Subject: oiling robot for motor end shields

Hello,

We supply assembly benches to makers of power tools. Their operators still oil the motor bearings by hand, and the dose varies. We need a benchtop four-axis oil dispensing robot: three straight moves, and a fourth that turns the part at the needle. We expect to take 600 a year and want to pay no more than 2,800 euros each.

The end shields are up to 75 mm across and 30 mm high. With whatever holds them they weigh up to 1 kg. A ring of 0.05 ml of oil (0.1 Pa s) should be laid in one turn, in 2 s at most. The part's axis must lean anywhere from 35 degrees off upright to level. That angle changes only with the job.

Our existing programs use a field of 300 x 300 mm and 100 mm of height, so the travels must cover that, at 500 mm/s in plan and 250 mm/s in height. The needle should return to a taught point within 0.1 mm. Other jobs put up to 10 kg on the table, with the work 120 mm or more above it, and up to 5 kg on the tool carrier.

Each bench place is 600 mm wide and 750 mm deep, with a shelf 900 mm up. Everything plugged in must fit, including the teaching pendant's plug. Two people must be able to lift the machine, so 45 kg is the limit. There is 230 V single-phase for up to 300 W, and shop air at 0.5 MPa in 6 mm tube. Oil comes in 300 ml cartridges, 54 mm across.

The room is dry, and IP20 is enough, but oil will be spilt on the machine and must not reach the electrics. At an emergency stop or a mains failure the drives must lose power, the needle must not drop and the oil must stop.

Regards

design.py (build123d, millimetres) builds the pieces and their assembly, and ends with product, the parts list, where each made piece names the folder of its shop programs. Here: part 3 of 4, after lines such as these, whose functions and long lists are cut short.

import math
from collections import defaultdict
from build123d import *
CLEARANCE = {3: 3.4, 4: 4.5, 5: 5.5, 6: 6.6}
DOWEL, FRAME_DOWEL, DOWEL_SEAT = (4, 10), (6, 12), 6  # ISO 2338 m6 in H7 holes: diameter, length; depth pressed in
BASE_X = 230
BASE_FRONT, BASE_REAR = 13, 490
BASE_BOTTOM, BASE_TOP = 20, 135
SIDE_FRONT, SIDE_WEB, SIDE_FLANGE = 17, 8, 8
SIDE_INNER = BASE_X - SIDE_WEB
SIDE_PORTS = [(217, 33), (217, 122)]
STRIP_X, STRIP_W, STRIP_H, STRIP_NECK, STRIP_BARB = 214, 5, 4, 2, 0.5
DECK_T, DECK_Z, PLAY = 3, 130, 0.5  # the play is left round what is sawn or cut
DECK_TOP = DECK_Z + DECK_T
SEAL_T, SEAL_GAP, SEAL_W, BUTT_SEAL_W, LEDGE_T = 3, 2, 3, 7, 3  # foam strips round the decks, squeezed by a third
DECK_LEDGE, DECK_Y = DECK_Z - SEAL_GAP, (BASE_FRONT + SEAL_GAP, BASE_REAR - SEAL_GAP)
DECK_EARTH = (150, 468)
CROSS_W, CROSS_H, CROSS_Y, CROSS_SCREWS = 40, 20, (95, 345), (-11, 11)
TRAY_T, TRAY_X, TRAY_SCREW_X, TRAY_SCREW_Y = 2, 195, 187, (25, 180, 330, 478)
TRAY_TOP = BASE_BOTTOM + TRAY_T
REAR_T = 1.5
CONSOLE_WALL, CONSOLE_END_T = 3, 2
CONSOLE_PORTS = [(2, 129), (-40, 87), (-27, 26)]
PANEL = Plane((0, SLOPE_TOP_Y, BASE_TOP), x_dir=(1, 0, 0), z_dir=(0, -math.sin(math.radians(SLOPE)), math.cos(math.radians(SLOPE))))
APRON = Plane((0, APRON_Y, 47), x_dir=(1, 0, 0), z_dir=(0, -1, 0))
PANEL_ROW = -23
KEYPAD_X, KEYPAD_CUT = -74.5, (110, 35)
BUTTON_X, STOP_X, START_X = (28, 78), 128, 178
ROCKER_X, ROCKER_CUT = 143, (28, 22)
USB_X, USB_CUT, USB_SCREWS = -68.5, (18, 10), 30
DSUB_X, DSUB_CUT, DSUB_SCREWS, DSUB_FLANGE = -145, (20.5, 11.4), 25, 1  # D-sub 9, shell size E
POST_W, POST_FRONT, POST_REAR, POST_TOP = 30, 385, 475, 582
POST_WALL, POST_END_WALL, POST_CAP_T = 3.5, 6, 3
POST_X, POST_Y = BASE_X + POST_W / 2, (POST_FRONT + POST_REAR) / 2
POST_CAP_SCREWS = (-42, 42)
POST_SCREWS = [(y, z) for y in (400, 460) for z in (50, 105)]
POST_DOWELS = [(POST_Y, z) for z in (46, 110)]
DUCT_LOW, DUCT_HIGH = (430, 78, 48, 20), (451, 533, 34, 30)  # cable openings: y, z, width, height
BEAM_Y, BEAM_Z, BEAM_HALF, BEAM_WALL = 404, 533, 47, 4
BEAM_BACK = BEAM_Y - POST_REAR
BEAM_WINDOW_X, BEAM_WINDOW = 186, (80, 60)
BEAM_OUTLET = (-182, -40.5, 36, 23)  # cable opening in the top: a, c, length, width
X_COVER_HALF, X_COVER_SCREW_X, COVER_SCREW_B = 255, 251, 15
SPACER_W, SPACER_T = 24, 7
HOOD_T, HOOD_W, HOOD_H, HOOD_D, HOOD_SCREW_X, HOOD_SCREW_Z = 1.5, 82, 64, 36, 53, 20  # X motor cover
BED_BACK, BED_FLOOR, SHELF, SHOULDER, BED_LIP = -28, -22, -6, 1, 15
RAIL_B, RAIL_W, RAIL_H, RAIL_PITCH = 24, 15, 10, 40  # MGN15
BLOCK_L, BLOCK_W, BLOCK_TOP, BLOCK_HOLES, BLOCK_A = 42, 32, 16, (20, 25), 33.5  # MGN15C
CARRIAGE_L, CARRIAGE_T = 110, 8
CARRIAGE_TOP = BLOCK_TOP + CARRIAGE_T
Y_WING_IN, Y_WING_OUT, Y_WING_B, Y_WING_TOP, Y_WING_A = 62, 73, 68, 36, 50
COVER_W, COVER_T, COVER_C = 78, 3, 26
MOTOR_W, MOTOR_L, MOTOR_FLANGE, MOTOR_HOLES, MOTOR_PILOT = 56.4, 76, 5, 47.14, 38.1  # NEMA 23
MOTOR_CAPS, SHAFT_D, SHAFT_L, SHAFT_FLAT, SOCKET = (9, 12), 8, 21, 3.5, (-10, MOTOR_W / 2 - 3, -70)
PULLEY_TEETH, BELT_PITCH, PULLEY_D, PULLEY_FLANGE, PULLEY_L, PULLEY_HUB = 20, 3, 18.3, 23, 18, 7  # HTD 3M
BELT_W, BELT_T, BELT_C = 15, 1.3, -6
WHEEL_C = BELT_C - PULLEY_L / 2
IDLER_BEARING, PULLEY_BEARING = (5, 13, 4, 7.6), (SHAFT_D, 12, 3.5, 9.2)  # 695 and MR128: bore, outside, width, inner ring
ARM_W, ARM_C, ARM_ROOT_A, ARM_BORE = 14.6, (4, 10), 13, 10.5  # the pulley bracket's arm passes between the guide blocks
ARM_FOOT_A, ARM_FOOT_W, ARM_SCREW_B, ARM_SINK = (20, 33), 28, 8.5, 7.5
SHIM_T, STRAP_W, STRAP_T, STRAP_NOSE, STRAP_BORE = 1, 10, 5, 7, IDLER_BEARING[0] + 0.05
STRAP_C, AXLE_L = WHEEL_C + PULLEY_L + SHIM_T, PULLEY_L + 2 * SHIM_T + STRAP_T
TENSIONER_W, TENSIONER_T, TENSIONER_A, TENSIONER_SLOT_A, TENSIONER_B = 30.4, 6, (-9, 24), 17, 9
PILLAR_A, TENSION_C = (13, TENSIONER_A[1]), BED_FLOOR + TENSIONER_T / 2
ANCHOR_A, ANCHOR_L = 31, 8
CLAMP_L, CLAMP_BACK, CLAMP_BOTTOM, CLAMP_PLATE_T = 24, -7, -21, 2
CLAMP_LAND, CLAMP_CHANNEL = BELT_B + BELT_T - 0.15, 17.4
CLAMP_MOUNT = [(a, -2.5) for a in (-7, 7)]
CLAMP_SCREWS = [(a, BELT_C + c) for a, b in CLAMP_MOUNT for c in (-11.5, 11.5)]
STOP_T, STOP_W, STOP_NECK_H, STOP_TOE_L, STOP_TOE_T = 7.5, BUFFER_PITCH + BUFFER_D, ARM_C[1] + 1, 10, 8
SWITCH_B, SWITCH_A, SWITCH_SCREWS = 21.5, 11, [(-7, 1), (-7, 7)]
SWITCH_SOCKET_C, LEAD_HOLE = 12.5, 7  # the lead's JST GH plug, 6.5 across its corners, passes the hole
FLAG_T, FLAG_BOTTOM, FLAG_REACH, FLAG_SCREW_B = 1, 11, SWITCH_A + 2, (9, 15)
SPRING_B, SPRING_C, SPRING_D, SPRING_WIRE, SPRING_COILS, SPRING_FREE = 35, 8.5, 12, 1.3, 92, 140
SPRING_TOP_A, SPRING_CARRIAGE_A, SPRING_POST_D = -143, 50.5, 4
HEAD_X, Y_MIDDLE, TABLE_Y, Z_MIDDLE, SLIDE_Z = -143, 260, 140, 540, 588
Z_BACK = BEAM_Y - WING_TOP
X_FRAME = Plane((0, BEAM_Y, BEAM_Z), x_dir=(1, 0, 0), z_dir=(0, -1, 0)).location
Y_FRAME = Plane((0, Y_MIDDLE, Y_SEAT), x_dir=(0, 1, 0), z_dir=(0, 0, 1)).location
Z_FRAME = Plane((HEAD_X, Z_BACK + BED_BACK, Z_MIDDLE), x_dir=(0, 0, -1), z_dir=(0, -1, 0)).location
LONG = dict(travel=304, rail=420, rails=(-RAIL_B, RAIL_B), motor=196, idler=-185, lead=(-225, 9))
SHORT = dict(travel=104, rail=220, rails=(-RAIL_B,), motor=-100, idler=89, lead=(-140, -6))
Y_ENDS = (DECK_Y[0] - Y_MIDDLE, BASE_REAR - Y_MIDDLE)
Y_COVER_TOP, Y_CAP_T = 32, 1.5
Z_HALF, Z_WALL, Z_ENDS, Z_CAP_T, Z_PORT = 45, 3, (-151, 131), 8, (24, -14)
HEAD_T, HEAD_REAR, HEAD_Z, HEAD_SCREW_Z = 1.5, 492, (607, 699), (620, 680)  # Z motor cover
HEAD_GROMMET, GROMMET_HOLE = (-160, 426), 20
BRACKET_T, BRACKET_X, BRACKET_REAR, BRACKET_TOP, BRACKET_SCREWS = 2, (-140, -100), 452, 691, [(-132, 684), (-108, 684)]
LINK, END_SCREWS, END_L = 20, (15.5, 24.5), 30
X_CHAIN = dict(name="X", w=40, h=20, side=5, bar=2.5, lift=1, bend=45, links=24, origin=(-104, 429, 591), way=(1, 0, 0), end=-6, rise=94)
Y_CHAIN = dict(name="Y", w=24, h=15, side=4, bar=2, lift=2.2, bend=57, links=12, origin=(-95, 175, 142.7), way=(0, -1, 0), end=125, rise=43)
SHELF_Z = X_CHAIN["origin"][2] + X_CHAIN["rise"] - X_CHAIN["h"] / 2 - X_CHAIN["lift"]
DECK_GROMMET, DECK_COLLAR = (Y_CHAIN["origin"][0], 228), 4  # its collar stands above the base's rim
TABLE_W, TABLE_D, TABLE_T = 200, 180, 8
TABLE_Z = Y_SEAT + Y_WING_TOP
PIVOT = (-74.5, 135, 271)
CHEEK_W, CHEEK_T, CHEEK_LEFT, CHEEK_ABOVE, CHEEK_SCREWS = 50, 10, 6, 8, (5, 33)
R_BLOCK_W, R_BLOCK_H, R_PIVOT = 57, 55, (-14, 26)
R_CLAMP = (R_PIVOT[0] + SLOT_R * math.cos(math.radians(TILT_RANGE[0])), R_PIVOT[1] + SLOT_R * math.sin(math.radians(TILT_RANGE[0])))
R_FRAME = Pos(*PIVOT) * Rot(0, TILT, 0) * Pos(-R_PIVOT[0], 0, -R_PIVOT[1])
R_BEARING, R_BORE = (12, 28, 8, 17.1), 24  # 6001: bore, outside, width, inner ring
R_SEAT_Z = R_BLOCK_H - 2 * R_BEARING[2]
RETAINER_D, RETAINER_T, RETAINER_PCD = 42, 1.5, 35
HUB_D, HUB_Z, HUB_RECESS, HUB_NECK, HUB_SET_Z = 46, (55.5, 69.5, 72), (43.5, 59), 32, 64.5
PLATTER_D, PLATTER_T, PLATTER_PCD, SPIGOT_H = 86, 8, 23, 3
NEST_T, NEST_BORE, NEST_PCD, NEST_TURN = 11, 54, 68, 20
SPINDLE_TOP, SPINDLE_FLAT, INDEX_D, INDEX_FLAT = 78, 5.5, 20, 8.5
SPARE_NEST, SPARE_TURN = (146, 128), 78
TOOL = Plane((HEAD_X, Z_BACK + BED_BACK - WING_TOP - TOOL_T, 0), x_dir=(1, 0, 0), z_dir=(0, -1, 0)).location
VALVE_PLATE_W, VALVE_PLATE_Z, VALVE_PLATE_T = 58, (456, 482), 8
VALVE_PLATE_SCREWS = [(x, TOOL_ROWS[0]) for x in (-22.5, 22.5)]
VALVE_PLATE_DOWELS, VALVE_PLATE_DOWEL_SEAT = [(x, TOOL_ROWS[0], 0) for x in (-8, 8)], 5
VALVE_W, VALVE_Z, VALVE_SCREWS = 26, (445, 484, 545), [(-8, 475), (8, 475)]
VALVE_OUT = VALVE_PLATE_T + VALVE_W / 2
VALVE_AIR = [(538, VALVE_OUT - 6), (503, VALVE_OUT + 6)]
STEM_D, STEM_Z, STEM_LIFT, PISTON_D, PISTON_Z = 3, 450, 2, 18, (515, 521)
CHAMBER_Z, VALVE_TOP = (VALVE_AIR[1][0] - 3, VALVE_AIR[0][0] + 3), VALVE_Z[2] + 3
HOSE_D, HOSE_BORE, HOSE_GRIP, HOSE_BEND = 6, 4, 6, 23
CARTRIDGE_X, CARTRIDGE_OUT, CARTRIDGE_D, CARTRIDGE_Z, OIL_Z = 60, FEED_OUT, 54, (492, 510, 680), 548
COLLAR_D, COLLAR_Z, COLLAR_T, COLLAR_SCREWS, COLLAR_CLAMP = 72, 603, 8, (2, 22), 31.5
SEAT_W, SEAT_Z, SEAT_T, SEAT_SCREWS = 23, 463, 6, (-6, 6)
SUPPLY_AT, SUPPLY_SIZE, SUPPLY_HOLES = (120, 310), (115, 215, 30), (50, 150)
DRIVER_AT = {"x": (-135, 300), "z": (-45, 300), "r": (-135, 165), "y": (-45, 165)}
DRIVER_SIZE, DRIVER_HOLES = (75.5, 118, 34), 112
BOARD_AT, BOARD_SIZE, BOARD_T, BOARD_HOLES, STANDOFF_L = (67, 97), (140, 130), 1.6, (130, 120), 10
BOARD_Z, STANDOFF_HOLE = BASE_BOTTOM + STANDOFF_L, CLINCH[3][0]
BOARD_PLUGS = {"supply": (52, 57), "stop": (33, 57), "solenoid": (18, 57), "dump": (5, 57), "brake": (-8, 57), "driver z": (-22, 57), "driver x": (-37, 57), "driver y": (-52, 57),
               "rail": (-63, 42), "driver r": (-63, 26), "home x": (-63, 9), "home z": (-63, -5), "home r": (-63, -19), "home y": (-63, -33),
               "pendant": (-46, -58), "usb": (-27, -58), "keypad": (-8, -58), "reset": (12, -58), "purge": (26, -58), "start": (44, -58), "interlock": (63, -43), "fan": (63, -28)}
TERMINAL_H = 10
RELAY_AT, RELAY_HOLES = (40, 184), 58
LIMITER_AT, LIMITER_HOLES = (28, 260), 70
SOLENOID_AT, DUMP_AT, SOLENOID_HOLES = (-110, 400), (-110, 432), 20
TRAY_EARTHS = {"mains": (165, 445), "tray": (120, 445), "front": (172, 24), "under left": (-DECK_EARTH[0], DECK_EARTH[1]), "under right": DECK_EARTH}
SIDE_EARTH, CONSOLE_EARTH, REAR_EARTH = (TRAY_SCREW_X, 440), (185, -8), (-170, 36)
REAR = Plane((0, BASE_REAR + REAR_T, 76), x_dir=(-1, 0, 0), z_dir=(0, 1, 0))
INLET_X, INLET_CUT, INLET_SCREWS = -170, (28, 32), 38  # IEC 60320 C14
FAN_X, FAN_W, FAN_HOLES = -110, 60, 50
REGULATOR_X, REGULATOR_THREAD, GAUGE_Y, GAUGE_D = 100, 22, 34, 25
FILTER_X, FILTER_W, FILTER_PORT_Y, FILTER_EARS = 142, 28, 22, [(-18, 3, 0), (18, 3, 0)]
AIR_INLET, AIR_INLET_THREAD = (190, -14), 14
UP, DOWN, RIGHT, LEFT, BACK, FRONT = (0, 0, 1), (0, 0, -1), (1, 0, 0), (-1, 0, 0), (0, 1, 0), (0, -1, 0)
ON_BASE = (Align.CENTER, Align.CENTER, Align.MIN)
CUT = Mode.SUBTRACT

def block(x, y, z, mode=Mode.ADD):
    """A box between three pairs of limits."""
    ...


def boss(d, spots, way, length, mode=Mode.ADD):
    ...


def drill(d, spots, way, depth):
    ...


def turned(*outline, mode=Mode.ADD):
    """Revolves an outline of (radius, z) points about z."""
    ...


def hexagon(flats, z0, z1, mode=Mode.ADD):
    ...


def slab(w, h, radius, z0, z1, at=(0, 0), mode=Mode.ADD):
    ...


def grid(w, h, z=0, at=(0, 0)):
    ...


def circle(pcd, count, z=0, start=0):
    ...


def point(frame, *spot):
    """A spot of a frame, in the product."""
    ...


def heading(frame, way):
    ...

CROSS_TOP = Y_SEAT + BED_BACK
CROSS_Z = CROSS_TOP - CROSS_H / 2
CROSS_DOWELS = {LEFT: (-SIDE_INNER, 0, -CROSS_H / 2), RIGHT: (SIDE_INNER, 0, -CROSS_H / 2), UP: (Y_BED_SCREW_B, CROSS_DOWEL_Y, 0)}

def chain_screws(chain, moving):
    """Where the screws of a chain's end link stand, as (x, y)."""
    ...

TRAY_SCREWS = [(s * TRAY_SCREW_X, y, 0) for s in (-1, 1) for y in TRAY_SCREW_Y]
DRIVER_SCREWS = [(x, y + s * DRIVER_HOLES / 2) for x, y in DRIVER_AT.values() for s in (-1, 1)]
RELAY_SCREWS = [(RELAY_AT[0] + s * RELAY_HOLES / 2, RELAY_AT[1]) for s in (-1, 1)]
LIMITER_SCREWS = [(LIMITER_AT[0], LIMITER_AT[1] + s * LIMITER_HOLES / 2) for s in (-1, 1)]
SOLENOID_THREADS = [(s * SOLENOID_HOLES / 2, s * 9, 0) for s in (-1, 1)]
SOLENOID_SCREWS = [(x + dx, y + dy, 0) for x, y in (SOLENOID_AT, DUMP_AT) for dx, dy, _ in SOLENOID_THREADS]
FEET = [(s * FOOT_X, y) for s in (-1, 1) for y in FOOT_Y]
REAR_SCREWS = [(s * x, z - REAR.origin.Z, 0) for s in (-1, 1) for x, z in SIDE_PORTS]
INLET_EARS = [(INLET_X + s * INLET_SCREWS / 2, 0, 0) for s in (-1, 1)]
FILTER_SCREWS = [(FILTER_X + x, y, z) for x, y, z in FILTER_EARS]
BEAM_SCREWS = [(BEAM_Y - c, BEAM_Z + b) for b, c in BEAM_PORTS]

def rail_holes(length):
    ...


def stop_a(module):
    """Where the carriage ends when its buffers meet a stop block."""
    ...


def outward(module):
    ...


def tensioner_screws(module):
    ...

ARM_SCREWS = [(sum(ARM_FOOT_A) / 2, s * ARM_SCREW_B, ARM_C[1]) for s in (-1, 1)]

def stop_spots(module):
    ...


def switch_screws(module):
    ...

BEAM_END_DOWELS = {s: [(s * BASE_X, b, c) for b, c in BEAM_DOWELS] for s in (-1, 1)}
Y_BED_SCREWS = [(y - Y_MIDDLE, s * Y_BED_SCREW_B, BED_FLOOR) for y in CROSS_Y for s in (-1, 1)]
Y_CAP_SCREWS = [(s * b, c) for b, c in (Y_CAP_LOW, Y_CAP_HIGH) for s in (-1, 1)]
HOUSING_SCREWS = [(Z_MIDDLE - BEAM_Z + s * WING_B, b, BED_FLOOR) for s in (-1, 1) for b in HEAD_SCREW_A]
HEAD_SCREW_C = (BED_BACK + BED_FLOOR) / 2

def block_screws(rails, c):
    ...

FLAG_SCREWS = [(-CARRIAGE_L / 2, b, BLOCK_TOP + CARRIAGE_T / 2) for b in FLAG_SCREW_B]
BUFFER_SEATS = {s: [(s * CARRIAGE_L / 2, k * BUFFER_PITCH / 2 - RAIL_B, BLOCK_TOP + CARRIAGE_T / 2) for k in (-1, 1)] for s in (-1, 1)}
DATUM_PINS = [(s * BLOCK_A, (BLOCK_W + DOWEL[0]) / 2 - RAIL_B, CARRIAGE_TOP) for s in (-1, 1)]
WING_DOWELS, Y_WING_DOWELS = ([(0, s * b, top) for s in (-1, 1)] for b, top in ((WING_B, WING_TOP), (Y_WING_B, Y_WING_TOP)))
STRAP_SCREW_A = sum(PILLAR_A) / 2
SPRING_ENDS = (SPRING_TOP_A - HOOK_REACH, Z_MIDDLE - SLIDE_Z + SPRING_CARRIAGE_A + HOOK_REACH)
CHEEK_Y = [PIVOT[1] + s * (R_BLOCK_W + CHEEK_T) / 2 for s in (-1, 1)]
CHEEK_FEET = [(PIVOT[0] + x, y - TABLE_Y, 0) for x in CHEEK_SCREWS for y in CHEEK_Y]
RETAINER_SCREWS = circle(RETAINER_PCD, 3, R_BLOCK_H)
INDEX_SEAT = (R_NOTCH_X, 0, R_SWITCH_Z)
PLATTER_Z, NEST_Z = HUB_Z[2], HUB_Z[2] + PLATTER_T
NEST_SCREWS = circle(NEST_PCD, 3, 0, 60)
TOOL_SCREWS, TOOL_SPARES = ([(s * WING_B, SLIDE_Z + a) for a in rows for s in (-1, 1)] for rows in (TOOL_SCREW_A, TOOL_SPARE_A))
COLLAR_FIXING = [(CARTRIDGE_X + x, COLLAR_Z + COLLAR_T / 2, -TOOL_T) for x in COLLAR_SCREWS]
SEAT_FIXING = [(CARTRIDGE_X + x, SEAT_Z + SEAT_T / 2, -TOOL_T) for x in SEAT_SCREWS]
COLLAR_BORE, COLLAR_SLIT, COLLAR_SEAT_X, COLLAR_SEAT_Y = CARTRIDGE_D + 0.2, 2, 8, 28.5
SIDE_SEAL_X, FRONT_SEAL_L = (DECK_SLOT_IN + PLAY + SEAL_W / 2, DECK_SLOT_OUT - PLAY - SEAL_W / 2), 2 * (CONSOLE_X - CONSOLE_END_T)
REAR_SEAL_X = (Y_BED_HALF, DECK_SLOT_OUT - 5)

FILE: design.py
def make_jack_post():
    with BuildPart() as jack:
        hexagon(4.75, 0, 5)
        boss(3, [(0, 0, 0)], DOWN, 5)
    return jack.part


PLUG_L = 44


def make_pendant_plug():
    hood = DSUB_FLANGE + 5
    with BuildPart() as plug:
        with BuildSketch(Plane.XZ) as outline:
            Polygon((-17, hood), (17, hood), (17, 20), (9, 36), (-9, 36), (-17, 20), align=None)
            fillet(outline.vertices(), 2)
        extrude(amount=7.5, both=True)
        slab(18.2, 9.8, 3, DSUB_FLANGE + 0.5, hood)
        slab(16.26, 7.86, 2.5, 0, hood + 1, mode=CUT)
        boss(10, [(0, 0, 36)], UP, PLUG_L - 36)
    return plug.part


def make_power_supply():
    w, l, h = SUPPLY_SIZE
    with BuildPart() as supply:
        block((-w / 2, w / 2), (-l / 2, l / 2), (0, h))
        block((2 - w / 2, w / 2 - 2), (-l / 2, 16 - l / 2), (18, h), CUT)  # the step of the terminal strip
        drill(56, [(0, 55, h)], DOWN, 2)  # fan
        drill(4, grid(*SUPPLY_HOLES), UP, 5)
    return supply.part


def make_driver():
    w, l, h = DRIVER_SIZE
    with BuildPart() as driver:
        block((-w / 2, w / 2), (-l / 2, l / 2), (0, 3))
        block((-w / 2, w / 2), (9 - l / 2, l / 2 - 9), (3, h))
        block((w / 2 - 14, w / 2), (-l / 2, l / 2), (22, h), CUT)  # the step of the plug-in terminals
        for s in (-1, 1):
            drill(CLEARANCE[4], [(0, s * DRIVER_HOLES / 2)], UP, 3)
            block((-CLEARANCE[4] / 2, CLEARANCE[4] / 2), (s * DRIVER_HOLES / 2, s * l / 2), (0, 3), CUT)
    return driver.part


def make_relay():
    with BuildPart() as relay:
        slab(RELAY_HOLES + 10, 16, 4, 0, 2)
        slab(36, 30, 1, 0, 28)
        drill(CLEARANCE[4], [(s * RELAY_HOLES / 2, 0) for s in (-1, 1)], UP, 2)
    return relay.part


def make_inrush_limiter():
    """Its MOSFET holds the current down while the drivers' capacitors charge, and is then fully on."""
    with BuildPart() as limiter:
        slab(30, LIMITER_HOLES + 10, 3, 0, 2)
        for s in (-1, 1):
            slab(16, 10, 1, 2, 16, (0, s * 22))  # terminals
        slab(20, 8, 1, 2, 24, (0, -9))  # blade fuse
        slab(20, 10, 1, 2, 22, (0, 6))  # MOSFET on its heat sink
        drill(CLEARANCE[4], [(0, s * LIMITER_HOLES / 2) for s in (-1, 1)], UP, 2)
    return limiter.part


def make_solenoid_valve(ports):
    with BuildPart() as valve:
        block((-28, 28), (-13.5, 13.5), (0, 18))
        block((28, 70), (-11, 11), (0, 24))  # the coil works a pilot in the five-port valve, and the poppet itself in the dump valve
        boss(10, [(x, 0, 18) for x in ports], UP, 12)  # push-in fittings
        drill(4, SOLENOID_THREADS, UP, 8)
    return valve.part


def make_earth_lug():
    with BuildPart() as lug:
        Cylinder(4.5, 0.8, align=ON_BASE)
        block((0, 16), (-3, 3), (0, 0.8))
        drill(4.3, [(0, 0, 0)], UP, 1)
    return lug.part


def make_mains_inlet():
    with BuildPart() as inlet:
        slab(INLET_SCREWS + 9, INLET_CUT[1] + 3, 4, 0, 3)
        slab(INLET_CUT[0] - 0.4, INLET_CUT[1] - 0.4, 2.5, -40, 0)
        slab(24, 16, 2, -14, 3, (0, 5), CUT)
        slab(20, 7, 1, 2, 3, (0, -10), CUT)  # fuse drawer
        for x, y in ((-7, 3), (0, 7), (7, 3)):
            block((x - 1, x + 1), (y - 2, y + 2), (-14, -1))
        drill(CLEARANCE[3], [(s * INLET_SCREWS / 2, 0) for s in (-1, 1)], UP, 3)
    return inlet.part


def make_fan():
    with BuildPart() as fan:
        slab(FAN_W, FAN_W, 4, -15, 0)
        drill(57, [(0, 0, 0)], DOWN, 15)
        boss(24, [(0, 0, 0)], DOWN, 15)
        with Locations((0, 0, -14)):
            with PolarLocations(20, 4):
                Box(19, 3, 2)
        with Locations((0, 0, -6)):
            with PolarLocations(19, 7):
                Box(16, 11, 1, rotation=(35, 0, 0))
        drill(4.3, grid(FAN_HOLES, FAN_HOLES), DOWN, 15)
    return fan.part


def make_regulator():
    with BuildPart() as regulator:
        block((-18, 18), (-18, GAUGE_Y + 13), (-42, 0))
        turned((0, 0), (REGULATOR_THREAD / 2, 0), (REGULATOR_THREAD / 2, 9), (10.5, 9), (10, 28), (0, 28))
        boss(GAUGE_D, [(0, GAUGE_Y, 0)], UP, 8)
    return regulator.part


FILTER_OUT, FILTER_ELBOW = 2 + FILTER_W / 2, FILTER_W / 2 + 6


def make_filter_regulator():
    """It hangs outside on its bracket: shop air comes in at the straight fitting and leaves by the elbow."""
    half, y = FILTER_W / 2, FILTER_PORT_Y
    with BuildPart() as unit:
        slab(44, 32, 2, 0, 2, (0, y - 8))
        block((-half, half), (y - 12, y + 12), (2, 2 + FILTER_W))
        boss(22, [(0, y + 12, FILTER_OUT)], BACK, 22)  # knob
        boss(GAUGE_D - 2, [(0, y, 2 + FILTER_W)], UP, 10)
        boss(11, [(-half, y, FILTER_OUT)], LEFT, 12)
        drill(HOSE_D, [(-half - 12, y, FILTER_OUT)], RIGHT, 10)
        boss(9, [(half, y, FILTER_OUT)], RIGHT, FILTER_ELBOW - half)
        boss(11, [(FILTER_ELBOW, y, FILTER_OUT - 6)], UP, 20)
        drill(CLEARANCE[4], FILTER_EARS, UP, 2)
    return unit.part


def make_filter_bowl():
    """With the drain cock at its foot."""
    with BuildPart() as bowl:
        turned((1.5, -64), (3, -64), (3, -58), (5, -58), (5, -52), (12, -45), (12, 0), (10, 0), (10, -44), (1.5, -50))
    return bowl.part


def make_air_inlet():
    with BuildPart() as union:
        hexagon(17, 0, 5)
        turned((3, -20), (6, -20), (6, -12), (AIR_INLET_THREAD / 2, -12), (AIR_INLET_THREAD / 2, 0), (6, 0), (6, 12), (3, 12))
        drill(6, [(0, 0, 0)], UP, 5)
    return union.part


# ================================================================ where each copy stands, and the order of assembly
# Screws on carriages, motors, pulleys, idlers and the rotary unit go in with medium thread-locker
PLACES, BODIES, JOINS, SCREWS = defaultdict(list), defaultdict(list, frame=[]), [], {}
HERE, OVER = Location(), Rot(180, 0, 0)


def copies(piece, places, body="frame"):
    """Notes further copies of a piece on a body, and gives their names."""
    first = len(PLACES[piece]) + 1
    PLACES[piece] += places
    names = [f"{piece}-{first + k}" for k in range(len(places))]
    BODIES[body] += names
    return names


def one(piece, place=HERE, body="frame"):
    return copies(piece, [place], body)


def put(names, way=None, travel=60):
    return {"put": names, "from": list(way), "travel": travel} if way else {"put": names}


def group(name, steps, way, travel):
    """What is built aside and then comes in as one."""
    return [{"group": name, "steps": steps}, put([f"@{name}"], way, travel)]


def facing(frame, spot, way):
    return frame * Plane(spot, z_dir=way).location


def screws(kind, d, length, frame, spots, way, body="frame", black=False):
    """One step of screws whose heads face that way."""
    piece = f"{'Black ' + kind.lower() if black else kind} screw M{d}x{length}"
    SCREWS[piece] = (kind, d, length, black)
    return put(copies(piece, [facing(frame, spot, way) for spot in spots], body), heading(frame, way), length + 10)


def lifted(spots, z):
    return [(spot[0], spot[1], z) for spot in spots]


def join(first, others, kind):
    JOINS.extend([first[0], other, kind] for other in others)


def clinch(sheet, size, frame, spots, body="frame"):
    """Nuts pressed into the sheet's underside."""
    nuts = copies(f"Clinch nut M{size}", [frame * Pos(spot) * OVER for spot in spots], body)
    join(sheet, nuts, "press")
    return put(nuts, heading(frame, DOWN), 10)


def dowels(host, size, frame, spots, way, body="frame", seat=DOWEL_SEAT):
    """One step of pins, pressed so deep into the face that looks that way."""
    pins = copies(f"Dowel {size[0]}x{size[1]}", [facing(frame, spot, way) * Pos(0, 0, -seat) for spot in spots], body)
    join(host, pins, "press")
    return put(pins, heading(frame, way), 20)


def seals(host, piece, places):
    strips = copies(piece, places)
    join(host, strips, "glue")  # self-adhesive
    return put(strips, heading(places[0], UP), 20)


EARTH_LUGS = {}


def earth_lug(name, frame):
    """It lies on a spot that is masked from the coat, under a toothed washer."""
    EARTH_LUGS[name] = frame * Pos(13, 0, 0.8)
    return [put(one("Earth lug", frame), heading(frame, UP), 20), put(one("Toothed lock washer", frame * Pos(0, 0, 0.8)), heading(frame, UP), 20)]


def earth_stud(name, frame, sheet, flush_in=None):
    """The frame lies on the sheet's outside, z inward. The stud is a screw, or is pressed in flush."""
    if flush_in:
        stud = put(one("Earth stud", frame), heading(frame, DOWN), 20)
        join(flush_in, stud["put"], "press")
    else:
        stud = screws("Button", 4, 10, frame, [(0, 0, 0)], DOWN)
    return [stud, *earth_lug(name, frame * Pos(0, 0, sheet)), put(one("Earth nut", frame * Pos(0, 0, sheet + 1.3)), heading(frame, UP), 20)]


MOTOR_PARTS = {"Motor": ("stator", "front cap", "rear cap"), "R motor": ("stator", "front cap", "rear cap"), "Z motor": ("stator", "front cap", "rear cap", "brake")}


def motor(kind, place, body, rotor_body):
    return [name for part in MOTOR_PARTS[kind] for name in one(f"{kind} {part}", place, body)] + one(f"{kind} rotor", place, rotor_body)


MOTOR_TURN = Rot(0, 0, 90)
MODULES = {"y": dict(frame=Y_FRAME, size=LONG, at=TABLE_Y - Y_MIDDLE, on="frame", moves="table", sense=1),
           "x": dict(frame=X_FRAME, size=LONG, at=HEAD_X, on="frame", moves="head", sense=1),
           "z": dict(frame=Z_FRAME, size=SHORT, at=Z_MIDDLE - SLIDE_Z, on="head", moves="slide", sense=-1)}

def drive_steps(axis, bed, kind):
    """A bed with its motor, belt, idler, guides, stops and home switch."""
    m = MODULES[axis]
    frame, size, on, moves = m["frame"], m["size"], m["on"], m["moves"]
    out, behind, across, car = heading(frame, UP), heading(frame, DOWN), heading(frame, BACK), frame * Pos(m["at"], 0, 0)
    m["motor"] = seat = frame * Pos(size["motor"], 0, BED_BACK) * MOTOR_TURN
    wheel = seat * Pos(0, 0, WHEEL_C - BED_BACK)
    m["unit"], m["pulley"] = motor("Z motor" if axis == "z" else "Motor", seat, on, f"{axis} rotor"), one("Pulley", wheel, f"{axis} rotor")
    grubs = [screws("Set", 4, 4, wheel, [Vector(way) * (r + 4) - (0, 0, PULLEY_HUB / 2)], way, f"{axis} rotor", True) for way, r in ((RIGHT, SHAFT_FLAT), (BACK, SHAFT_D / 2))]
    body, bush = one(bed, frame, on), one("Lead grommet", frame * Pos(*size["lead"], BED_BACK), on)
    join(body, bush, "snap")
    steps = [put(body), put(bush, out), *group(f"{axis} motor", [put(m["unit"]), put(m["pulley"], out), *grubs], behind, 90),
             screws("Cap", 4, 10, seat, grid(MOTOR_HOLES, MOTOR_HOLES, -MOTOR_FLANGE), DOWN, on)]

    end = frame * Pos(size["idler"], 0, 0) * Rot(0, 0, 90 - 90 * outward(size))
    tensioner = [put(one("Idler block", end * Pos(0, 0, BED_FLOOR), on)), put(one("Tension anchor", end * Pos(ANCHOR_A, 0, BED_FLOOR), on), out),
                 screws("Cap", 3, 20, end, [(ANCHOR_A + ANCHOR_L / 2, 0, TENSION_C)], RIGHT, on)]
    steps += [*group(f"{axis} tensioner", tensioner, out, 60), screws("Cap", 4, 12, frame, lifted(tensioner_screws(size), BED_FLOOR + TENSIONER_T), UP, on)]

    m["belt"], m["clamp"] = one(f"{kind} belt", frame * Pos((size["motor"] + size["idler"]) / 2, 0, BELT_C), on), one("Belt clamp", car, moves)
    face, over_the_land = CLAMP_LAND + CLAMP_PLATE_T, [list(Vector(across) * 1.5), list(Vector(behind) * 40)]
    clamped = [put(m["clamp"]), put(m["belt"]) | {"path": over_the_land}, put(one("Clamp plate", car * Pos(0, face, 0) * Rot(90, 0, 0), moves), across),
               screws("Button", 3, 8, car, [(a, face, c) for a, c in CLAMP_SCREWS], BACK, moves)]
    steps += group(f"{axis} belt", clamped, out, 40)  # the slack loop opens over the pulley's flange
    m["riding"] = riding = [name for step in clamped for name in step["put"] if name not in m["belt"]]

    m["idler"] = one("Idler", end * Pos(0, 0, WHEEL_C), f"{axis} idler")
    seats = [end * Pos(0, 0, WHEEL_C), end * Pos(0, 0, WHEEL_C + PULLEY_L) * OVER]
    inner, outer = copies("Idler bearing inner ring", seats, on), copies("Idler bearing outer ring", seats, f"{axis} idler")
    rolling = m["idler"] + inner + outer + one("Idler sleeve", end * Pos(0, 0, WHEEL_C + IDLER_BEARING[2]), on)
    shims = copies("Shim", [end * Pos(0, 0, c) for c in (WHEEL_C - SHIM_T, WHEEL_C + PULLEY_L)], on)
    steps += [put(shims[:1], out), put(rolling, out, 40), put(shims[1:], out), put(one("Idler strap", end * Pos(0, 0, STRAP_C), on), out),
              put(one("Idler axle", end * Pos(0, 0, STRAP_C + STRAP_T), on), out), screws("Cap", 4, 12, end, [(STRAP_SCREW_A, 0, STRAP_C + STRAP_T)], UP, on)]

    arm = frame * Pos(size["motor"], 0, 0) * Rot(0, 0, 90 + 90 * outward(size))
    bracket, journal = one("Pulley bracket", arm, on), arm * Pos(0, 0, ARM_C[1] - PULLEY_BEARING[2])
    inner, outer = one("Pulley bearing inner ring", journal, f"{axis} rotor"), one("Pulley bearing outer ring", journal, on)
    join(bracket, outer, "glue")
    join(m["unit"][-1:], inner, "glue")
    steps += [*group(f"{axis} pulley bracket", [put(bracket), put(inner + outer, out)], out, 50), screws("Cap", 4, 30, arm, lifted(ARM_SCREWS, ARM_C[1] - ARM_SINK), UP, on)]

    for b in size["rails"]:
        rail, blocks = one(f"{kind} rail", frame * Pos(0, b, 0), on), copies("Guide block", [car * Pos(a, b, 0) for a in (-BLOCK_A, BLOCK_A)], moves)
        far, home = (screws("Cap", 3, 10, frame, [(a, b, RAIL_H - 4.5) for a in rail_holes(size["rail"]) if (a > 0) == half], UP, on) for half in (True, False))
        steps += [put(rail + blocks, out), far, home | {"aside": {name: heading(frame, (-2 * m["at"], 0, 0)) for name in blocks + riding}}]
        m["blocks"] = blocks
    m["stops"] = copies("Stop block", [frame * Pos(spot) * Rot(0, 0, 180 * (spot[0] < 0)) for spot in stop_spots(size)], on)
    steps += [put(m["stops"], out), screws("Cap", 5, 16, frame, lifted(stop_spots(size), STOP_TOE_T), UP, on)]
    return steps + [put(one("Home switch", frame * Pos(-stop_a(size) - SWITCH_A, SWITCH_B, 0), on), out),
                    screws("Button", 3, 8, frame, lifted(switch_screws(size), 2), UP, on)]


def carriage_steps(axis, piece, extra=()):
    m = MODULES[axis]
    car, moves = m["frame"] * Pos(m["at"], 0, 0), m["moves"]
    m["carriage"] = one(piece, car, moves)
    m["buffers"] = [copies("Buffer", [facing(car, seat, (s, 0, 0)) for seat in seats], moves) for s, seats in BUFFER_SEATS.items()]
    flagged = [put(m["carriage"]), put(one("Home flag", car, moves), heading(car, LEFT)), screws("Button", 3, 6, car, [(a - FLAG_T, b, c) for a, b, c in FLAG_SCREWS], LEFT, moves),
               *[put(pair, heading(car, (s, 0, 0)), 15) for s, pair in zip(BUFFER_SEATS, m["buffers"])], *extra,
               dowels(m["carriage"], DOWEL, car, lifted(DATUM_PINS, BLOCK_TOP), DOWN, moves, CARRIAGE_T),
               dowels(m["carriage"], DOWEL, car, Y_WING_DOWELS if axis == "y" else WING_DOWELS, UP, moves)]
    return [*group(f"{axis} carriage", flagged, heading(car, UP), 50), screws("Cap", 3, 8, car, block_screws(m["size"]["rails"], CARRIAGE_TOP - 3.5), UP, moves),
            screws("Cap", 4, 10, car, lifted(CLAMP_MOUNT, CARRIAGE_TOP - 4.5), UP, moves)]


def chain_pins(chain, shift):
    """The pins of a chain, as (t, z), when its moving end has gone on by shift along t."""
    radius = chain["rise"] / 2

    def laid(run):
        def along(s):
            turn = min(max((s - run) / radius, 0), math.pi)
            return (min(s, run) + radius * math.sin(turn) - max(s - run - math.pi * radius, 0), radius * (1 - math.cos(turn)))

        pins, s = [along(0)], 0
        for _ in range(chain["links"]):
            s += LINK
            for _ in range(12):
                s += LINK - math.dist(along(s), pins[-1])
            pins.append(along(s))
        return pins

    run = (chain["links"] * LINK - math.pi * radius + chain["end"] + shift) / 2
    for _ in range(10):
        run += (chain["end"] + shift - laid(run)[-1][0]) / 2
    return laid(run)


def chain_headings(chain, shift):
    pins = chain_pins(chain, shift)
    return [math.degrees(math.atan2(abs(b[1] - a[1]), b[0] - a[0])) for a, b in zip(pins, pins[1:])]


def chain_bends(chain, shift):
    turns = chain_headings(chain, shift)
    return [b - a for a, b in zip([0, *turns], turns)]


def chain_frame(chain):
    return Plane(chain["origin"], x_dir=chain["way"], z_dir=UP).location


def link_places(chain):
    """Of the links, and last of the moving end."""
    return [chain_frame(chain) * Pos(t, 0, z) * Rot(0, -turn, 0) for (t, z), turn in zip(chain_pins(chain, 0), [*chain_headings(chain, 0), 180])]


def link_body(chain, k):
    return f"{chain['name']} link {k + 1}" if k >= 0 else "frame"


def chain_end_steps(chain, moving, body):
    floor = chain["origin"][2] + chain["rise"] * moving - chain["h"] / 2 + chain["bar"]
    end = one(f"{chain['name']} chain {'moving' if moving else 'fixed'} end", link_places(chain)[-1] if moving else chain_frame(chain), body)
    return [put(end, UP), screws("Countersunk", 3, 8, HERE, lifted(chain_screws(chain, moving), floor), UP, body)]


def chain_steps(chain):
    return [{"put": one(f"{chain['name']} chain link", place, link_body(chain, k)), "in_place": "opened"} for k, place in enumerate(link_places(chain)[:-1])]


def frame_steps():
    ends = [(y + dy, CROSS_Z) for y in CROSS_Y for dy in CROSS_SCREWS]
    sides = one("Base side left") + one("Base side right")
    steps = [put(sides[:1])]
    for k, y in enumerate(CROSS_Y):
        place = Pos(0, y, CROSS_TOP) * Rot(0, 0, 180 * k)
        member = one("Cross member", place)
        steps += group(f"cross member {k + 1}", [put(member), *[dowels(member, FRAME_DOWEL, place, [spot], way) for way, spot in CROSS_DOWELS.items()]], RIGHT, 60)
    steps += [screws("Countersunk", 6, 20, HERE, [(-BASE_X, *e) for e in ends], LEFT), put(sides[1:], RIGHT), screws("Countersunk", 6, 20, HERE, [(BASE_X, *e) for e in ends], RIGHT)]
    steps += [dowels([side], FRAME_DOWEL, HERE, [(s * BASE_X, y, z) for y, z in POST_DOWELS], (s, 0, 0), seat=SIDE_WEB) for side, s in zip(sides, (-1, 1))]
    strips = copies("Edge strip", [Pos(s * STRIP_X, 0, BASE_TOP) for s in (-1, 1)])
    for side, strip in zip(sides, strips):
        join([side], [strip], "snap")
    steps += [put(strips, UP), put(copies("Foot", [Pos(spot) for spot in FEET]), DOWN)]
    earth = Pos(*SIDE_EARTH, BASE_BOTTOM + SIDE_FLANGE) * Rot(0, 0, -90)
    steps += [*earth_lug("side", earth), screws("Button", 4, 6, earth, [(0, 0, 1.3)], UP)]
    steps += [*group("y module", drive_steps("y", "Y bed", "Long") + carriage_steps("y", "Y carriage"), UP, 130), screws("Cap", 6, 16, Y_FRAME, Y_BED_SCREWS, UP)]
    return steps


def gantry_steps():
    def post_screws(s, spots, length):
        return screws("Cap", 6, length, HERE, [(s * (BASE_X + POST_WALL), y, z) for y, z in spots], (s, 0, 0))

    left, outlet = one("Post left"), one("Beam edging", Pos(BEAM_OUTLET[0], BEAM_Y - BEAM_OUTLET[1], BEAM_Z + BEAM_HALF - BEAM_WALL))
    edgings = [one(piece, Plane((-BASE_X - POST_WALL, *duct[:2]), x_dir=BACK, z_dir=RIGHT).location)[0] for piece, duct in (("Base edging", DUCT_LOW), ("Post edging", DUCT_HIGH))]
    join(left, edgings, "snap")
    join(["X beam-1"], outlet, "snap")
    beam = drive_steps("x", "X beam", "Long") + carriage_steps("x", "Carriage") + [put(outlet, UP), *chain_end_steps(X_CHAIN, False, "frame")]
    beam += [dowels(["X beam-1"], DOWEL, X_FRAME, spots, (s, 0, 0)) for s, spots in BEAM_END_DOWELS.items()]
    steps = [put(left, LEFT), post_screws(-1, POST_SCREWS, 12), put(edgings, RIGHT, 30), *group("x module", beam, RIGHT, 60), post_screws(-1, BEAM_SCREWS, 16),
             put(one("Post right"), RIGHT), post_screws(1, POST_SCREWS, 12), post_screws(1, BEAM_SCREWS, 16)]
    steps += [put(copies("Post cap", [Pos(s * POST_X, POST_Y, POST_TOP) for s in (-1, 1)]), UP),
              screws("Countersunk", 3, 8, HERE, [(s * POST_X, POST_Y + y, POST_TOP + POST_CAP_T) for s in (-1, 1) for y in POST_CAP_SCREWS], UP)]
    hood = X_FRAME * Pos(BEAM_WINDOW_X, 0, BEAM_BACK) * OVER
    steps += [put(one("X motor cover", hood), BACK), screws("Button", 3, 6, hood, grid(2 * HOOD_SCREW_X, 2 * HOOD_SCREW_Z, HOOD_T), UP)]
    spacers = [X_FRAME * Pos(s * X_COVER_SCREW_X, 0, COVER_C - SPACER_T) * Rot(0, 0, 90 - 90 * s) for s in (-1, 1)]
    return steps + [put(copies("Cover spacer", spacers), FRONT), put(one("X cover", X_FRAME), FRONT),
                    screws("Button", 3, 16, X_FRAME, grid(2 * X_COVER_SCREW_X, 2 * COVER_SCREW_B, COVER_C + COVER_T), UP, black=True)]


def head_steps():
    module = drive_steps("z", "Z housing", "Short")
    module += [put(one("Spring post", Z_FRAME * Pos(SPRING_TOP_A, SPRING_B, SHOULDER), "head"), FRONT)]
    for a, way in zip(Z_ENDS, (-1, 1)):
        cap = Z_FRAME * Plane((a, 0, 0), x_dir=(0, way, 0), z_dir=(way, 0, 0)).location
        module += [put(one("Z end cap", cap, "head"), heading(cap, UP)), screws("Cap", 4, 12, cap, [(s * Z_PORT[0], Z_PORT[1], Z_CAP_T - 4.5) for s in (-1, 1)], UP, "head")]
    bracket = one("Chain bracket", HERE, "head")
    shelf = [put(bracket), clinch(bracket, 3, HERE, lifted(chain_screws(X_CHAIN, True), SHELF_Z - BRACKET_T), "head")]
    module += [*group("chain bracket", shelf, BACK, 130), screws("Button", 4, 8, HERE, [(x, Z_BACK + BRACKET_T, z) for x, z in BRACKET_SCREWS], BACK, "head"),
               *chain_end_steps(X_CHAIN, True, "head")]
    z = MODULES["z"]
    astride = {name: heading(Z_FRAME, (HOUSING_SCREWS[0][0] - z["at"], 0, 0)) for name in z["blocks"] + z["riding"]}  # the driver passes between the blocks
    steps = [*group("z module", module, FRONT, 170), screws("Cap", 5, 16, Z_FRAME, HOUSING_SCREWS, UP, "head") | {"aside": astride}]
    post = put(one("Spring post", Z_FRAME * Pos(z["at"] + SPRING_CARRIAGE_A, SPRING_B, BLOCK_TOP) * OVER, "slide"), BACK)
    steps += [put(one("Z spring", Z_FRAME * Plane((SPRING_ENDS[0], SPRING_B, SPRING_C), x_dir=BACK, z_dir=RIGHT).location, "head"), FRONT), *carriage_steps("z", "Carriage", [post])]
    ends = (Z_ENDS[0] - Z_CAP_T / 2, Z_ENDS[1] + Z_CAP_T / 2)
    steps += [put(one("Z cover", Z_FRAME, "head"), FRONT), screws("Button", 3, 8, Z_FRAME, [(a, s * COVER_SCREW_B, COVER_C + COVER_T) for a in ends for s in (-1, 1)], UP, "head", True)]
    cover, grommet = one("Head cover", Pos(HEAD_X, 0, 0), "head"), one("Head grommet", Pos(*HEAD_GROMMET, HEAD_Z[1]), "head")
    join(cover, grommet, "snap")
    steps += group("head cover", [put(cover), put(grommet, UP)], BACK, 170)
    steps += [screws("Button", 3, 6, Z_FRAME, [(Z_MIDDLE - z, s * (Z_HALF + HEAD_T), HEAD_SCREW_C) for z in HEAD_SCREW_Z], (0, s, 0), "head") for s in (-1, 1)]
    return steps + chain_steps(X_CHAIN)


VALVE = Pos(*point(TOOL, 0, 0, VALVE_OUT))
CARTRIDGE = Pos(*point(TOOL, CARTRIDGE_X, 0, CARTRIDGE_OUT))
AIR_ELBOWS = [Pos(*point(TOOL, -VALVE_W / 2, z, out)) for z, out in VALVE_AIR]


def tool_steps():
    def on_slide(piece, place):
        return one(piece, place, "slide")

    plate = [put(on_slide("Tool plate", TOOL)), put(on_slide("Cartridge seat", CARTRIDGE * Pos(0, 0, SEAT_Z)), FRONT), screws("Button", 3, 16, TOOL, SEAT_FIXING, DOWN, "slide", True),
             dowels(["Tool plate-1"], DOWEL, TOOL, VALVE_PLATE_DOWELS, UP, "slide", VALVE_PLATE_DOWEL_SEAT)]
    steps = [*group("tool plate", plate, FRONT, 40), screws("Cap", 5, 16, TOOL, lifted(TOOL_SCREWS, -5), UP, "slide", True)]
    collar, collar_place = on_slide("Collar", CARTRIDGE * Pos(0, 0, COLLAR_Z)), CARTRIDGE * Pos(0, 0, COLLAR_Z)
    steps += [put(collar, FRONT), screws("Cap", 4, 14, TOOL, COLLAR_FIXING, DOWN, "slide")]
    steps += [put(on_slide("Valve plate", TOOL), FRONT), screws("Cap", 5, 16, TOOL, lifted(VALVE_PLATE_SCREWS, VALVE_PLATE_T), UP, "slide", True)]
    valve = [*on_slide("Valve body", VALVE), *on_slide("Valve cylinder", VALVE), *one("Valve adjuster", VALVE * Pos(0, 0, VALVE_TOP), "adjuster"),
             *on_slide("Feed elbow", VALVE), *copies("Air elbow", AIR_ELBOWS, "slide"), *one("Valve stem", VALVE, "stem"), *on_slide("Valve spring", VALVE * Pos(0, 0, PISTON_Z[1]))]
    needle = on_slide("Needle", VALVE)
    join(valve, needle, "press")
    steps += group("valve", [put(valve), put(needle, DOWN, 20)], FRONT, 60)  # the needle is seated on the bench, with the valve held by its steel body
    steps += [screws("Cap", 3, 30, TOOL, lifted(VALVE_SCREWS, VALVE_PLATE_T + VALVE_W - 3), UP, "slide", True)]
    cartridge = [*on_slide("Cartridge", CARTRIDGE), *on_slide("Oil", CARTRIDGE), *on_slide("Cartridge piston", CARTRIDGE * Pos(0, 0, OIL_Z)),
                 *on_slide("Cartridge cap", CARTRIDGE * Pos(0, 0, CARTRIDGE_Z[2])), *on_slide("Cartridge outlet", CARTRIDGE)]
    join(collar, cartridge[:1], "clamp")
    hose = on_slide("Feed hose", VALVE)
    join(hose, [valve[3], cartridge[-1]], "press")
    return steps + [put(cartridge, UP, 200), screws("Cap", 3, 16, collar_place, [(COLLAR_SEAT_X, -COLLAR_CLAMP, COLLAR_T / 2)], RIGHT, "slide", True), {"put": hose, "in_place": "threaded"}]


def tray_steps():
    floor = Pos(0, 0, TRAY_TOP)
    tray = one("Tray", Pos(0, 0, BASE_BOTTOM))
    standoffs = copies("Standoff", [Pos(spot) for spot in grid(*BOARD_HOLES, BASE_BOTTOM, BOARD_AT)])
    studs = [step for name, at in TRAY_EARTHS.items() for step in earth_stud(name, Pos(*at, BASE_BOTTOM) * Rot(0, 0, 180), TRAY_T)]
    join(tray, standoffs, "press")
    steps = [put(tray), put(standoffs, DOWN), clinch(tray, 4, HERE, lifted(DRIVER_SCREWS + RELAY_SCREWS + LIMITER_SCREWS, BASE_BOTTOM)), *studs,
             put(one("Power supply", floor * Pos(SUPPLY_AT)), UP), screws("Button", 4, 6, HERE, grid(*SUPPLY_HOLES, BASE_BOTTOM, SUPPLY_AT), DOWN),
             put(copies("Stepper driver", [floor * Pos(at) for at in DRIVER_AT.values()]), UP), screws("Button", 4, 8, floor, lifted(DRIVER_SCREWS, 3), UP),
             put(one("Stop relay", floor * Pos(RELAY_AT)) + one("Inrush limiter", floor * Pos(LIMITER_AT)), UP), screws("Button", 4, 6, floor, lifted(RELAY_SCREWS + LIMITER_SCREWS, 2), UP),
             put(one("Solenoid valve", floor * Pos(SOLENOID_AT)) + one("Dump valve", floor * Pos(DUMP_AT)), UP), screws("Button", 4, 8, HERE, lifted(SOLENOID_SCREWS, BASE_BOTTOM), DOWN),
             put(one("Controller board", Pos(*BOARD_AT, BOARD_Z)), UP), screws("Pan", 3, 6, HERE, grid(*BOARD_HOLES, BOARD_Z + BOARD_T, BOARD_AT), UP)]
    return [*group("tray", steps, DOWN, 60), screws("Button", 4, 8, HERE, lifted(TRAY_SCREWS, BASE_BOTTOM), DOWN)]


def on_panel(x, depth=0):
    return PANEL.location * Pos(x, PANEL_ROW, -depth)


def on_apron(x, depth=0):
    return APRON.location * Pos(x, 0, -depth)


def console_steps():
    out, inward = tuple(PANEL.z_dir), tuple(-PANEL.z_dir)
    console = one("Console")
    keypad = [*one("Keypad case", on_panel(KEYPAD_X)), *one("Key membrane", on_panel(KEYPAD_X)), *one("Keypad display", on_panel(KEYPAD_X))]
    rocker = one("Rocker case", on_apron(ROCKER_X)) + one("Rocker key", on_apron(ROCKER_X))
    join(console, [keypad[0], rocker[0]], "snap")
    parts = [put(console), put(keypad, out), put(rocker, FRONT), put(copies("Push button", [on_panel(x) for x in BUTTON_X]) + one("Start button", on_panel(START_X)), out),
             put(copies("Button nut", [on_panel(x, CONSOLE_WALL + 3) for x in (*BUTTON_X, START_X)]), inward, 30),
             put(one("Stop body", on_panel(STOP_X)) + one("Stop mushroom", on_panel(STOP_X)), out), put(one("Stop nut", on_panel(STOP_X, CONSOLE_WALL + 3)), inward, 36),
             put(one("USB socket", on_apron(USB_X)), BACK), screws("Pan", 3, 8, on_apron(USB_X), [(s * USB_SCREWS / 2, 0, 0) for s in (-1, 1)], UP)]
    socket, boot = one("Pendant socket", on_apron(DSUB_X)), one("Rocker boot", on_apron(ROCKER_X))
    join(rocker, boot, "press")
    parts += [put(boot, BACK), seals(console, "Front seal", [Pos(0, BASE_FRONT, BASE_TOP - BUTT_SEAL_W / 2) * Rot(-90, 0, 0)]),
              put(socket, FRONT), put(copies("Jack post", [on_apron(DSUB_X + s * DSUB_SCREWS / 2, -DSUB_FLANGE) for s in (-1, 1)]), FRONT),
              *earth_stud("console", Pos(*CONSOLE_EARTH, BASE_BOTTOM) * Rot(0, 0, 180), CONSOLE_WALL)]
    steps = [put(one("Console end left") + one("Console end right"), FRONT),
             screws("Cap", 5, 12, HERE, [(s * x, SIDE_FRONT - CONSOLE_END_T, z) for s in (-1, 1) for x, z in SIDE_PORTS], FRONT), *group("console", parts, FRONT, 70)]
    plug = one("Pendant plug", on_apron(DSUB_X))
    join(socket, plug, "press")  # its contacts and two thumbscrews hold it
    return steps + [screws("Button", 4, 10, HERE, [(s * BASE_X, y, z) for y, z in CONSOLE_PORTS], (s, 0, 0)) for s in (-1, 1)] + [put(plug, FRONT)]


def on_rear(x, depth=0, y=0):
    return REAR.location * Pos(x, y, -depth)


def air_inlet(depth):
    return on_rear(AIR_INLET[0], depth, AIR_INLET[1])


def deck_steps(side, s):
    sheet = one(f"Deck {side}", Pos(0, 0, DECK_Z))
    stud = Pos(s * DECK_EARTH[0], DECK_EARTH[1], DECK_TOP) * Rot(0, 180, 0)
    return [put(sheet), *earth_stud(f"deck {side}", stud, DECK_T, sheet), seals(sheet, "Deck seal", [Pos(s * x, sum(DECK_Y) / 2, DECK_Z) * Rot(0, 0, 90) * OVER for x in SIDE_SEAL_X])]


def closing_steps():
    grommet = one("Deck grommet", Pos(*DECK_GROMMET, DECK_Z))
    join(["Deck left-1"], grommet, "snap")
    steps = group("left deck", [*deck_steps("left", -1), put(grommet, UP), *chain_end_steps(Y_CHAIN, False, "frame")], BACK, 490) + group("right deck", deck_steps("right", 1), BACK, 490)
    panel = one("Rear panel", on_rear(0))
    rear = [put(panel), clinch(panel, 3, on_rear(0, REAR_T), INLET_EARS), *earth_stud("rear", on_rear(0) * Pos(REAR_EARTH) * OVER, REAR_T),
            put(one("Mains inlet", on_rear(INLET_X)), BACK), screws("Pan", 3, 8, on_rear(0), lifted(INLET_EARS, 3), UP),
            put(one("Fan", on_rear(FAN_X, REAR_T)), FRONT), screws("Button", 4, 25, on_rear(FAN_X), grid(FAN_HOLES, FAN_HOLES), UP),
            put(copies("Lock nut", [on_rear(FAN_X, REAR_T + 15) * Pos(spot) * OVER for spot in grid(FAN_HOLES, FAN_HOLES)]), FRONT, 20),
            put(one("Cartridge regulator", on_rear(REGULATOR_X, REAR_T)), FRONT), put(one("Regulator nut", on_rear(REGULATOR_X)), BACK),
            put(one("Air inlet", air_inlet(0)), BACK), put(one("Air inlet nut", air_inlet(REAR_T + 4)), FRONT), clinch(panel, 4, on_rear(0, REAR_T), FILTER_SCREWS),
            put(one("Filter regulator", on_rear(FILTER_X)) + one("Filter bowl", on_rear(FILTER_X, -FILTER_OUT, FILTER_PORT_Y - 12) * Rot(-90, 0, 0)), BACK),
            screws("Button", 4, 8, on_rear(0), lifted(FILTER_SCREWS, 2), UP),
            seals(panel, "Rear seal", [Pos(s * sum(REAR_SEAL_X) / 2, BASE_REAR, BASE_TOP - BUTT_SEAL_W / 2) * Rot(90, 0, 0) for s in (-1, 1)])]
    steps += [*group("rear panel", rear, BACK, 60), screws("Button", 5, 12, on_rear(0), REAR_SCREWS, UP), put(one("Y cover", Y_FRAME), UP)]
    for a, way in zip(Y_ENDS, (-1, 1)):
        cap = Y_FRAME * Plane((a, 0, 0), x_dir=(0, way, 0), z_dir=(way, 0, 0)).location
        steps += [put(one("Y end cap", cap), heading(cap, UP)), screws("Pan", 3, 8, cap, lifted(Y_CAP_SCREWS, Y_CAP_T), UP)]
    return steps


def nest_steps(place, body):
    nest, pins = one("Nest", place, body), copies("Nest pin", [place * Pos(spot) for spot in circle(NEST_PCD, 3, NEST_T)], body)
    join(nest, pins, "press")
    return [put(nest), put(pins, heading(place, UP), 20)]


R_MOTOR = R_FRAME * Rot(0, 0, 180)
ROTARY = {}

def rotary_steps():
    table, out, back = Pos(0, TABLE_Y, TABLE_Z), heading(R_FRAME, UP), heading(R_FRAME, DOWN)
    cheeks = [name for piece, y in zip(("Front cheek", "Rear cheek"), CHEEK_Y) for name in one(piece, Pos(PIVOT[0], y, PIVOT[2]) * Rot(90, 0, 0), "table")]
    stand = [put(one("Table", table, "table")), put(cheeks, UP), screws("Cap", 5, 12, table, lifted(CHEEK_FEET, 5), DOWN, "table"), *chain_end_steps(Y_CHAIN, True, "table")]
    steps = [*group("table", stand, UP, 30), screws("Cap", 5, 12, table, grid(2 * Y_WING_B, 2 * Y_WING_A, TABLE_T - 5), UP, "table")]

    seats = [R_FRAME * Pos(0, 0, R_SEAT_Z + k * R_BEARING[2]) for k in (0, 1)]
    inner, outer = copies("Spindle bearing inner ring", seats, "platter"), copies("Spindle bearing outer ring", seats, "tilt")
    turning = R_FRAME * Rot(0, 0, NEST_TURN)
    spindle, coupling, drive = one("Spindle", turning, "platter"), one("Coupling", R_FRAME, "platter"), motor("R motor", R_MOTOR, "tilt", "platter")
    join(spindle, inner, "press")
    join(coupling, [spindle[0], drive[-1]], "clamp")
    housing, clip = one("Spindle block", R_FRAME, "tilt"), one("Circlip", R_FRAME, "tilt")
    join(housing, clip, "snap")
    unit = [put(housing), put(clip, out), put([inner[0], outer[0]], out), put([inner[1], outer[1]], out),
            put(one("Bearing retainer", R_FRAME * Pos(0, 0, R_BLOCK_H), "tilt"), out), screws("Button", 3, 6, R_FRAME, lifted(RETAINER_SCREWS, R_BLOCK_H + RETAINER_T), UP, "tilt"),
            put(spindle, back, 80), put(coupling, back), put(drive, back), screws("Cap", 4, 12, R_FRAME, grid(MOTOR_HOLES, MOTOR_HOLES, -MOTOR_FLANGE), DOWN, "tilt"),
            *[put(one(piece, facing(R_FRAME, INDEX_SEAT, LEFT), "tilt"), heading(R_FRAME, LEFT)) for piece in ("Index switch", "Index nut")],
            put(one("Hub spacer", R_FRAME * Pos(0, 0, R_BLOCK_H), "platter"), out), put(one("Hub", turning, "platter"), out),
            screws("Set", 4, 10, turning, [(0, SPINDLE_FLAT + 10, HUB_SET_Z)], BACK, "platter", True), put(one("Platter", turning * Pos(0, 0, PLATTER_Z), "platter"), out),
            screws("Cap", 4, 14, turning, circle(PLATTER_PCD, 4, NEST_Z + SPIGOT_H - 5, 45), UP, "platter")]
    steps += group("rotary unit", unit, UP, 110)
    washers, clamps = [], []
    for s in (-1, 1):
        spots = [Vector(x, s * (R_BLOCK_W / 2 + CHEEK_T), z) for x, z in (R_PIVOT, R_CLAMP)]
        washers += [put(copies("Washer", [facing(R_FRAME, spot, (0, s, 0)) for spot in spots], "tilt"), (0, s, 0), 20)]
        clamps += [screws("Cap", 5, 20, R_FRAME, [spot + (0, s, 0) for spot in spots], (0, s, 0), "tilt", True)]
    steps += [*washers, *clamps, *group("nest", nest_steps(turning * Pos(0, 0, NEST_Z), "platter"), out, 20), screws("Cap", 4, 12, turning, lifted(NEST_SCREWS, NEST_Z + NEST_T - 5), UP, "platter", True)]
    steps += [*chain_steps(Y_CHAIN), *group("spare nest", nest_steps(Pos(*SPARE_NEST, DECK_TOP) * Rot(0, 0, SPARE_TURN), "frame"), UP, 30)]
    join(["Nest-2"], ["Deck right-1"], "rests")
    ROTARY.update(unit=drive, cheeks=cheeks, washer=washers[0]["put"][1], stop=clamps[1]["put"][1])
    return steps


ORDER = frame_steps() + gantry_steps() + head_steps() + tool_steps() + tray_steps() + console_steps() + closing_steps() + rotary_steps()


# ================================================================ leads and tubes, mostly
# Ties hold them at both end links of each chain and on the tray; ties and small plugs are left out
def route(body, d, *corners):
    """Points along straight runs between the corners, which are rounded to over three diameters."""
    spots = [Vector(corner) for corner in corners]
    ways = [(b - a).normalized() for a, b in zip(spots, spots[1:])]
    legs = [(b - a).length for a, b in zip(spots, spots[1:])]
    wanted = [0, *[3.6 * d * math.tan(math.radians(a.get_angle(b)) / 2) for a, b in zip(ways, ways[1:])], 0]
    marks = []
    for k, (way, leg) in enumerate(zip(ways, legs)):
        share = min(1, leg / max(wanted[k] + wanted[k + 1], 0.01))
        marks += [(spots[k] + way * wanted[k] * share, way), (spots[k + 1] - way * wanted[k + 1] * share, way)]
    kept = [mark for k, mark in enumerate(marks) if k == 0 or (mark[0] - marks[k - 1][0]).length > 1]
    return [[body, [round(v, 2) for v in spot], [round(v, 3) for v in way]] for spot, way in kept]


def through_chain(chain, lane, body, layer=0):
    """From the tail of the fixed end through every link to the tail of the moving end; lane is measured across, layer toward the outside of the bend."""
    places = link_places(chain)
    marks = [("frame", chain_frame(chain), -END_L), *[(link_body(chain, k), place, LINK / 2) for k, place in enumerate(places[:-1])], (body, places[-1], END_L)]
    return [[on, [round(v, 2) for v in point(place, x, lane, -layer)], list(heading(place, RIGHT))] for on, place, x in marks]


def cable(d, through, finish="black rubber"):
    return {"d": d, "finish": finish, "through": through}


def lead(d, *corners, finish="black rubber"):
    return cable(d, route("frame", d, *corners), finish)


def over(spot, z):
    return (spot[0], spot[1], z)


def arch(d, start, end, z, finish="black rubber"):
    """Up from one terminal, across at height z and down to the other."""
    return lead(d, start, over(start, z), over(end, z), end, finish=finish)


def plug(name, x=0, y=0):
    return (BOARD_AT[0] + BOARD_PLUGS[name][0] + x, BOARD_AT[1] + BOARD_PLUGS[name][1] + y, BOARD_Z + BOARD_T + TERMINAL_H * (name == "supply"))


def driver_terminal(axis, y):
    return (DRIVER_AT[axis][0] + DRIVER_SIZE[0] / 2 - 7, DRIVER_AT[axis][1] + y, TRAY_TOP + 22)


SUPPLY_TERMINALS = ["L", "N", "E", "-1", "-2", "-3", "+1", "+2", "+3"]


def supply_terminal(name, y=0):
    return (SUPPLY_AT[0] + 47 - 9.5 * SUPPLY_TERMINALS.index(name), SUPPLY_AT[1] - SUPPLY_SIZE[1] / 2 + 8 + y, TRAY_TOP + 18)


def earth_point(name, x=0, above=0):
    return point(EARTH_LUGS[name], x, 0, above)


def relay_terminal(x, y):
    return (RELAY_AT[0] + x, RELAY_AT[1] + y, TRAY_TOP + 28)


def limiter_terminal(s, x=0):
    return (LIMITER_AT[0] + x, LIMITER_AT[1] + 22 * s, TRAY_TOP + 16)


def solenoid_port(x, at=SOLENOID_AT):
    return (at[0] + x, at[1], TRAY_TOP + 30)


def regulator_port(x, y):
    return point(on_rear(REGULATOR_X, REAR_T + 42), x, y, 0)


def home_lead(axis, behind):
    """From behind the bed to its home switch."""
    frame, size = MODULES[axis]["frame"], MODULES[axis]["size"]
    return [point(frame, *size["lead"], BED_BACK - behind), point(frame, *size["lead"], SWITCH_SOCKET_C), point(frame, -stop_a(size) - SWITCH_A, SWITCH_B - 6.3, SWITCH_SOCKET_C)]


def motor_socket(place, off):
    return point(place, SOCKET[0], SOCKET[1] + off, SOCKET[2])


POWER_D, SIGNAL_D, BRAKE_LEAD_D, TUBE_D, TUBE_LOOP_Z = 4.5, 2.5, 3, 4, 800
CORE_D, CORE_PITCH, PLUG_PITCH, TERMINAL_PITCH = 1.6, 2, 2.5, 5  # the R motor's single cores: apart in the chain, at the motor and at the driver
RISER_X, DUCT_Z, LANE_Y = -POST_X - 4, DUCT_LOW[1], BEAM_Y - BEAM_OUTLET[1]


def up_the_post(lane, z=BEAM_Z, layer=0):
    """Through the left side into the post, and up to the beam's hollow."""
    low, high, x = DUCT_LOW[0] - 6 + lane, LANE_Y + lane, RISER_X + layer
    return [(20 - SIDE_INNER, low, DUCT_Z + layer), (x, low, DUCT_Z + layer), (x, low, 200), (x, high, 420), (x, high, z - layer)]


def to_the_head(d, lane, *start, layer=0):
    x, y, z = Vector(X_CHAIN["origin"]) - (0, 0, layer)
    rise = (BEAM_OUTLET[0] - 8 + layer, LANE_Y + lane, BEAM_Z - layer)
    return route("frame", d, *start, *up_the_post(lane, layer=layer), rise, over(rise, z), (x - END_L - 12, y + lane, z), (x - END_L - 4, y + lane, z)) + through_chain(X_CHAIN, lane, "head", layer)
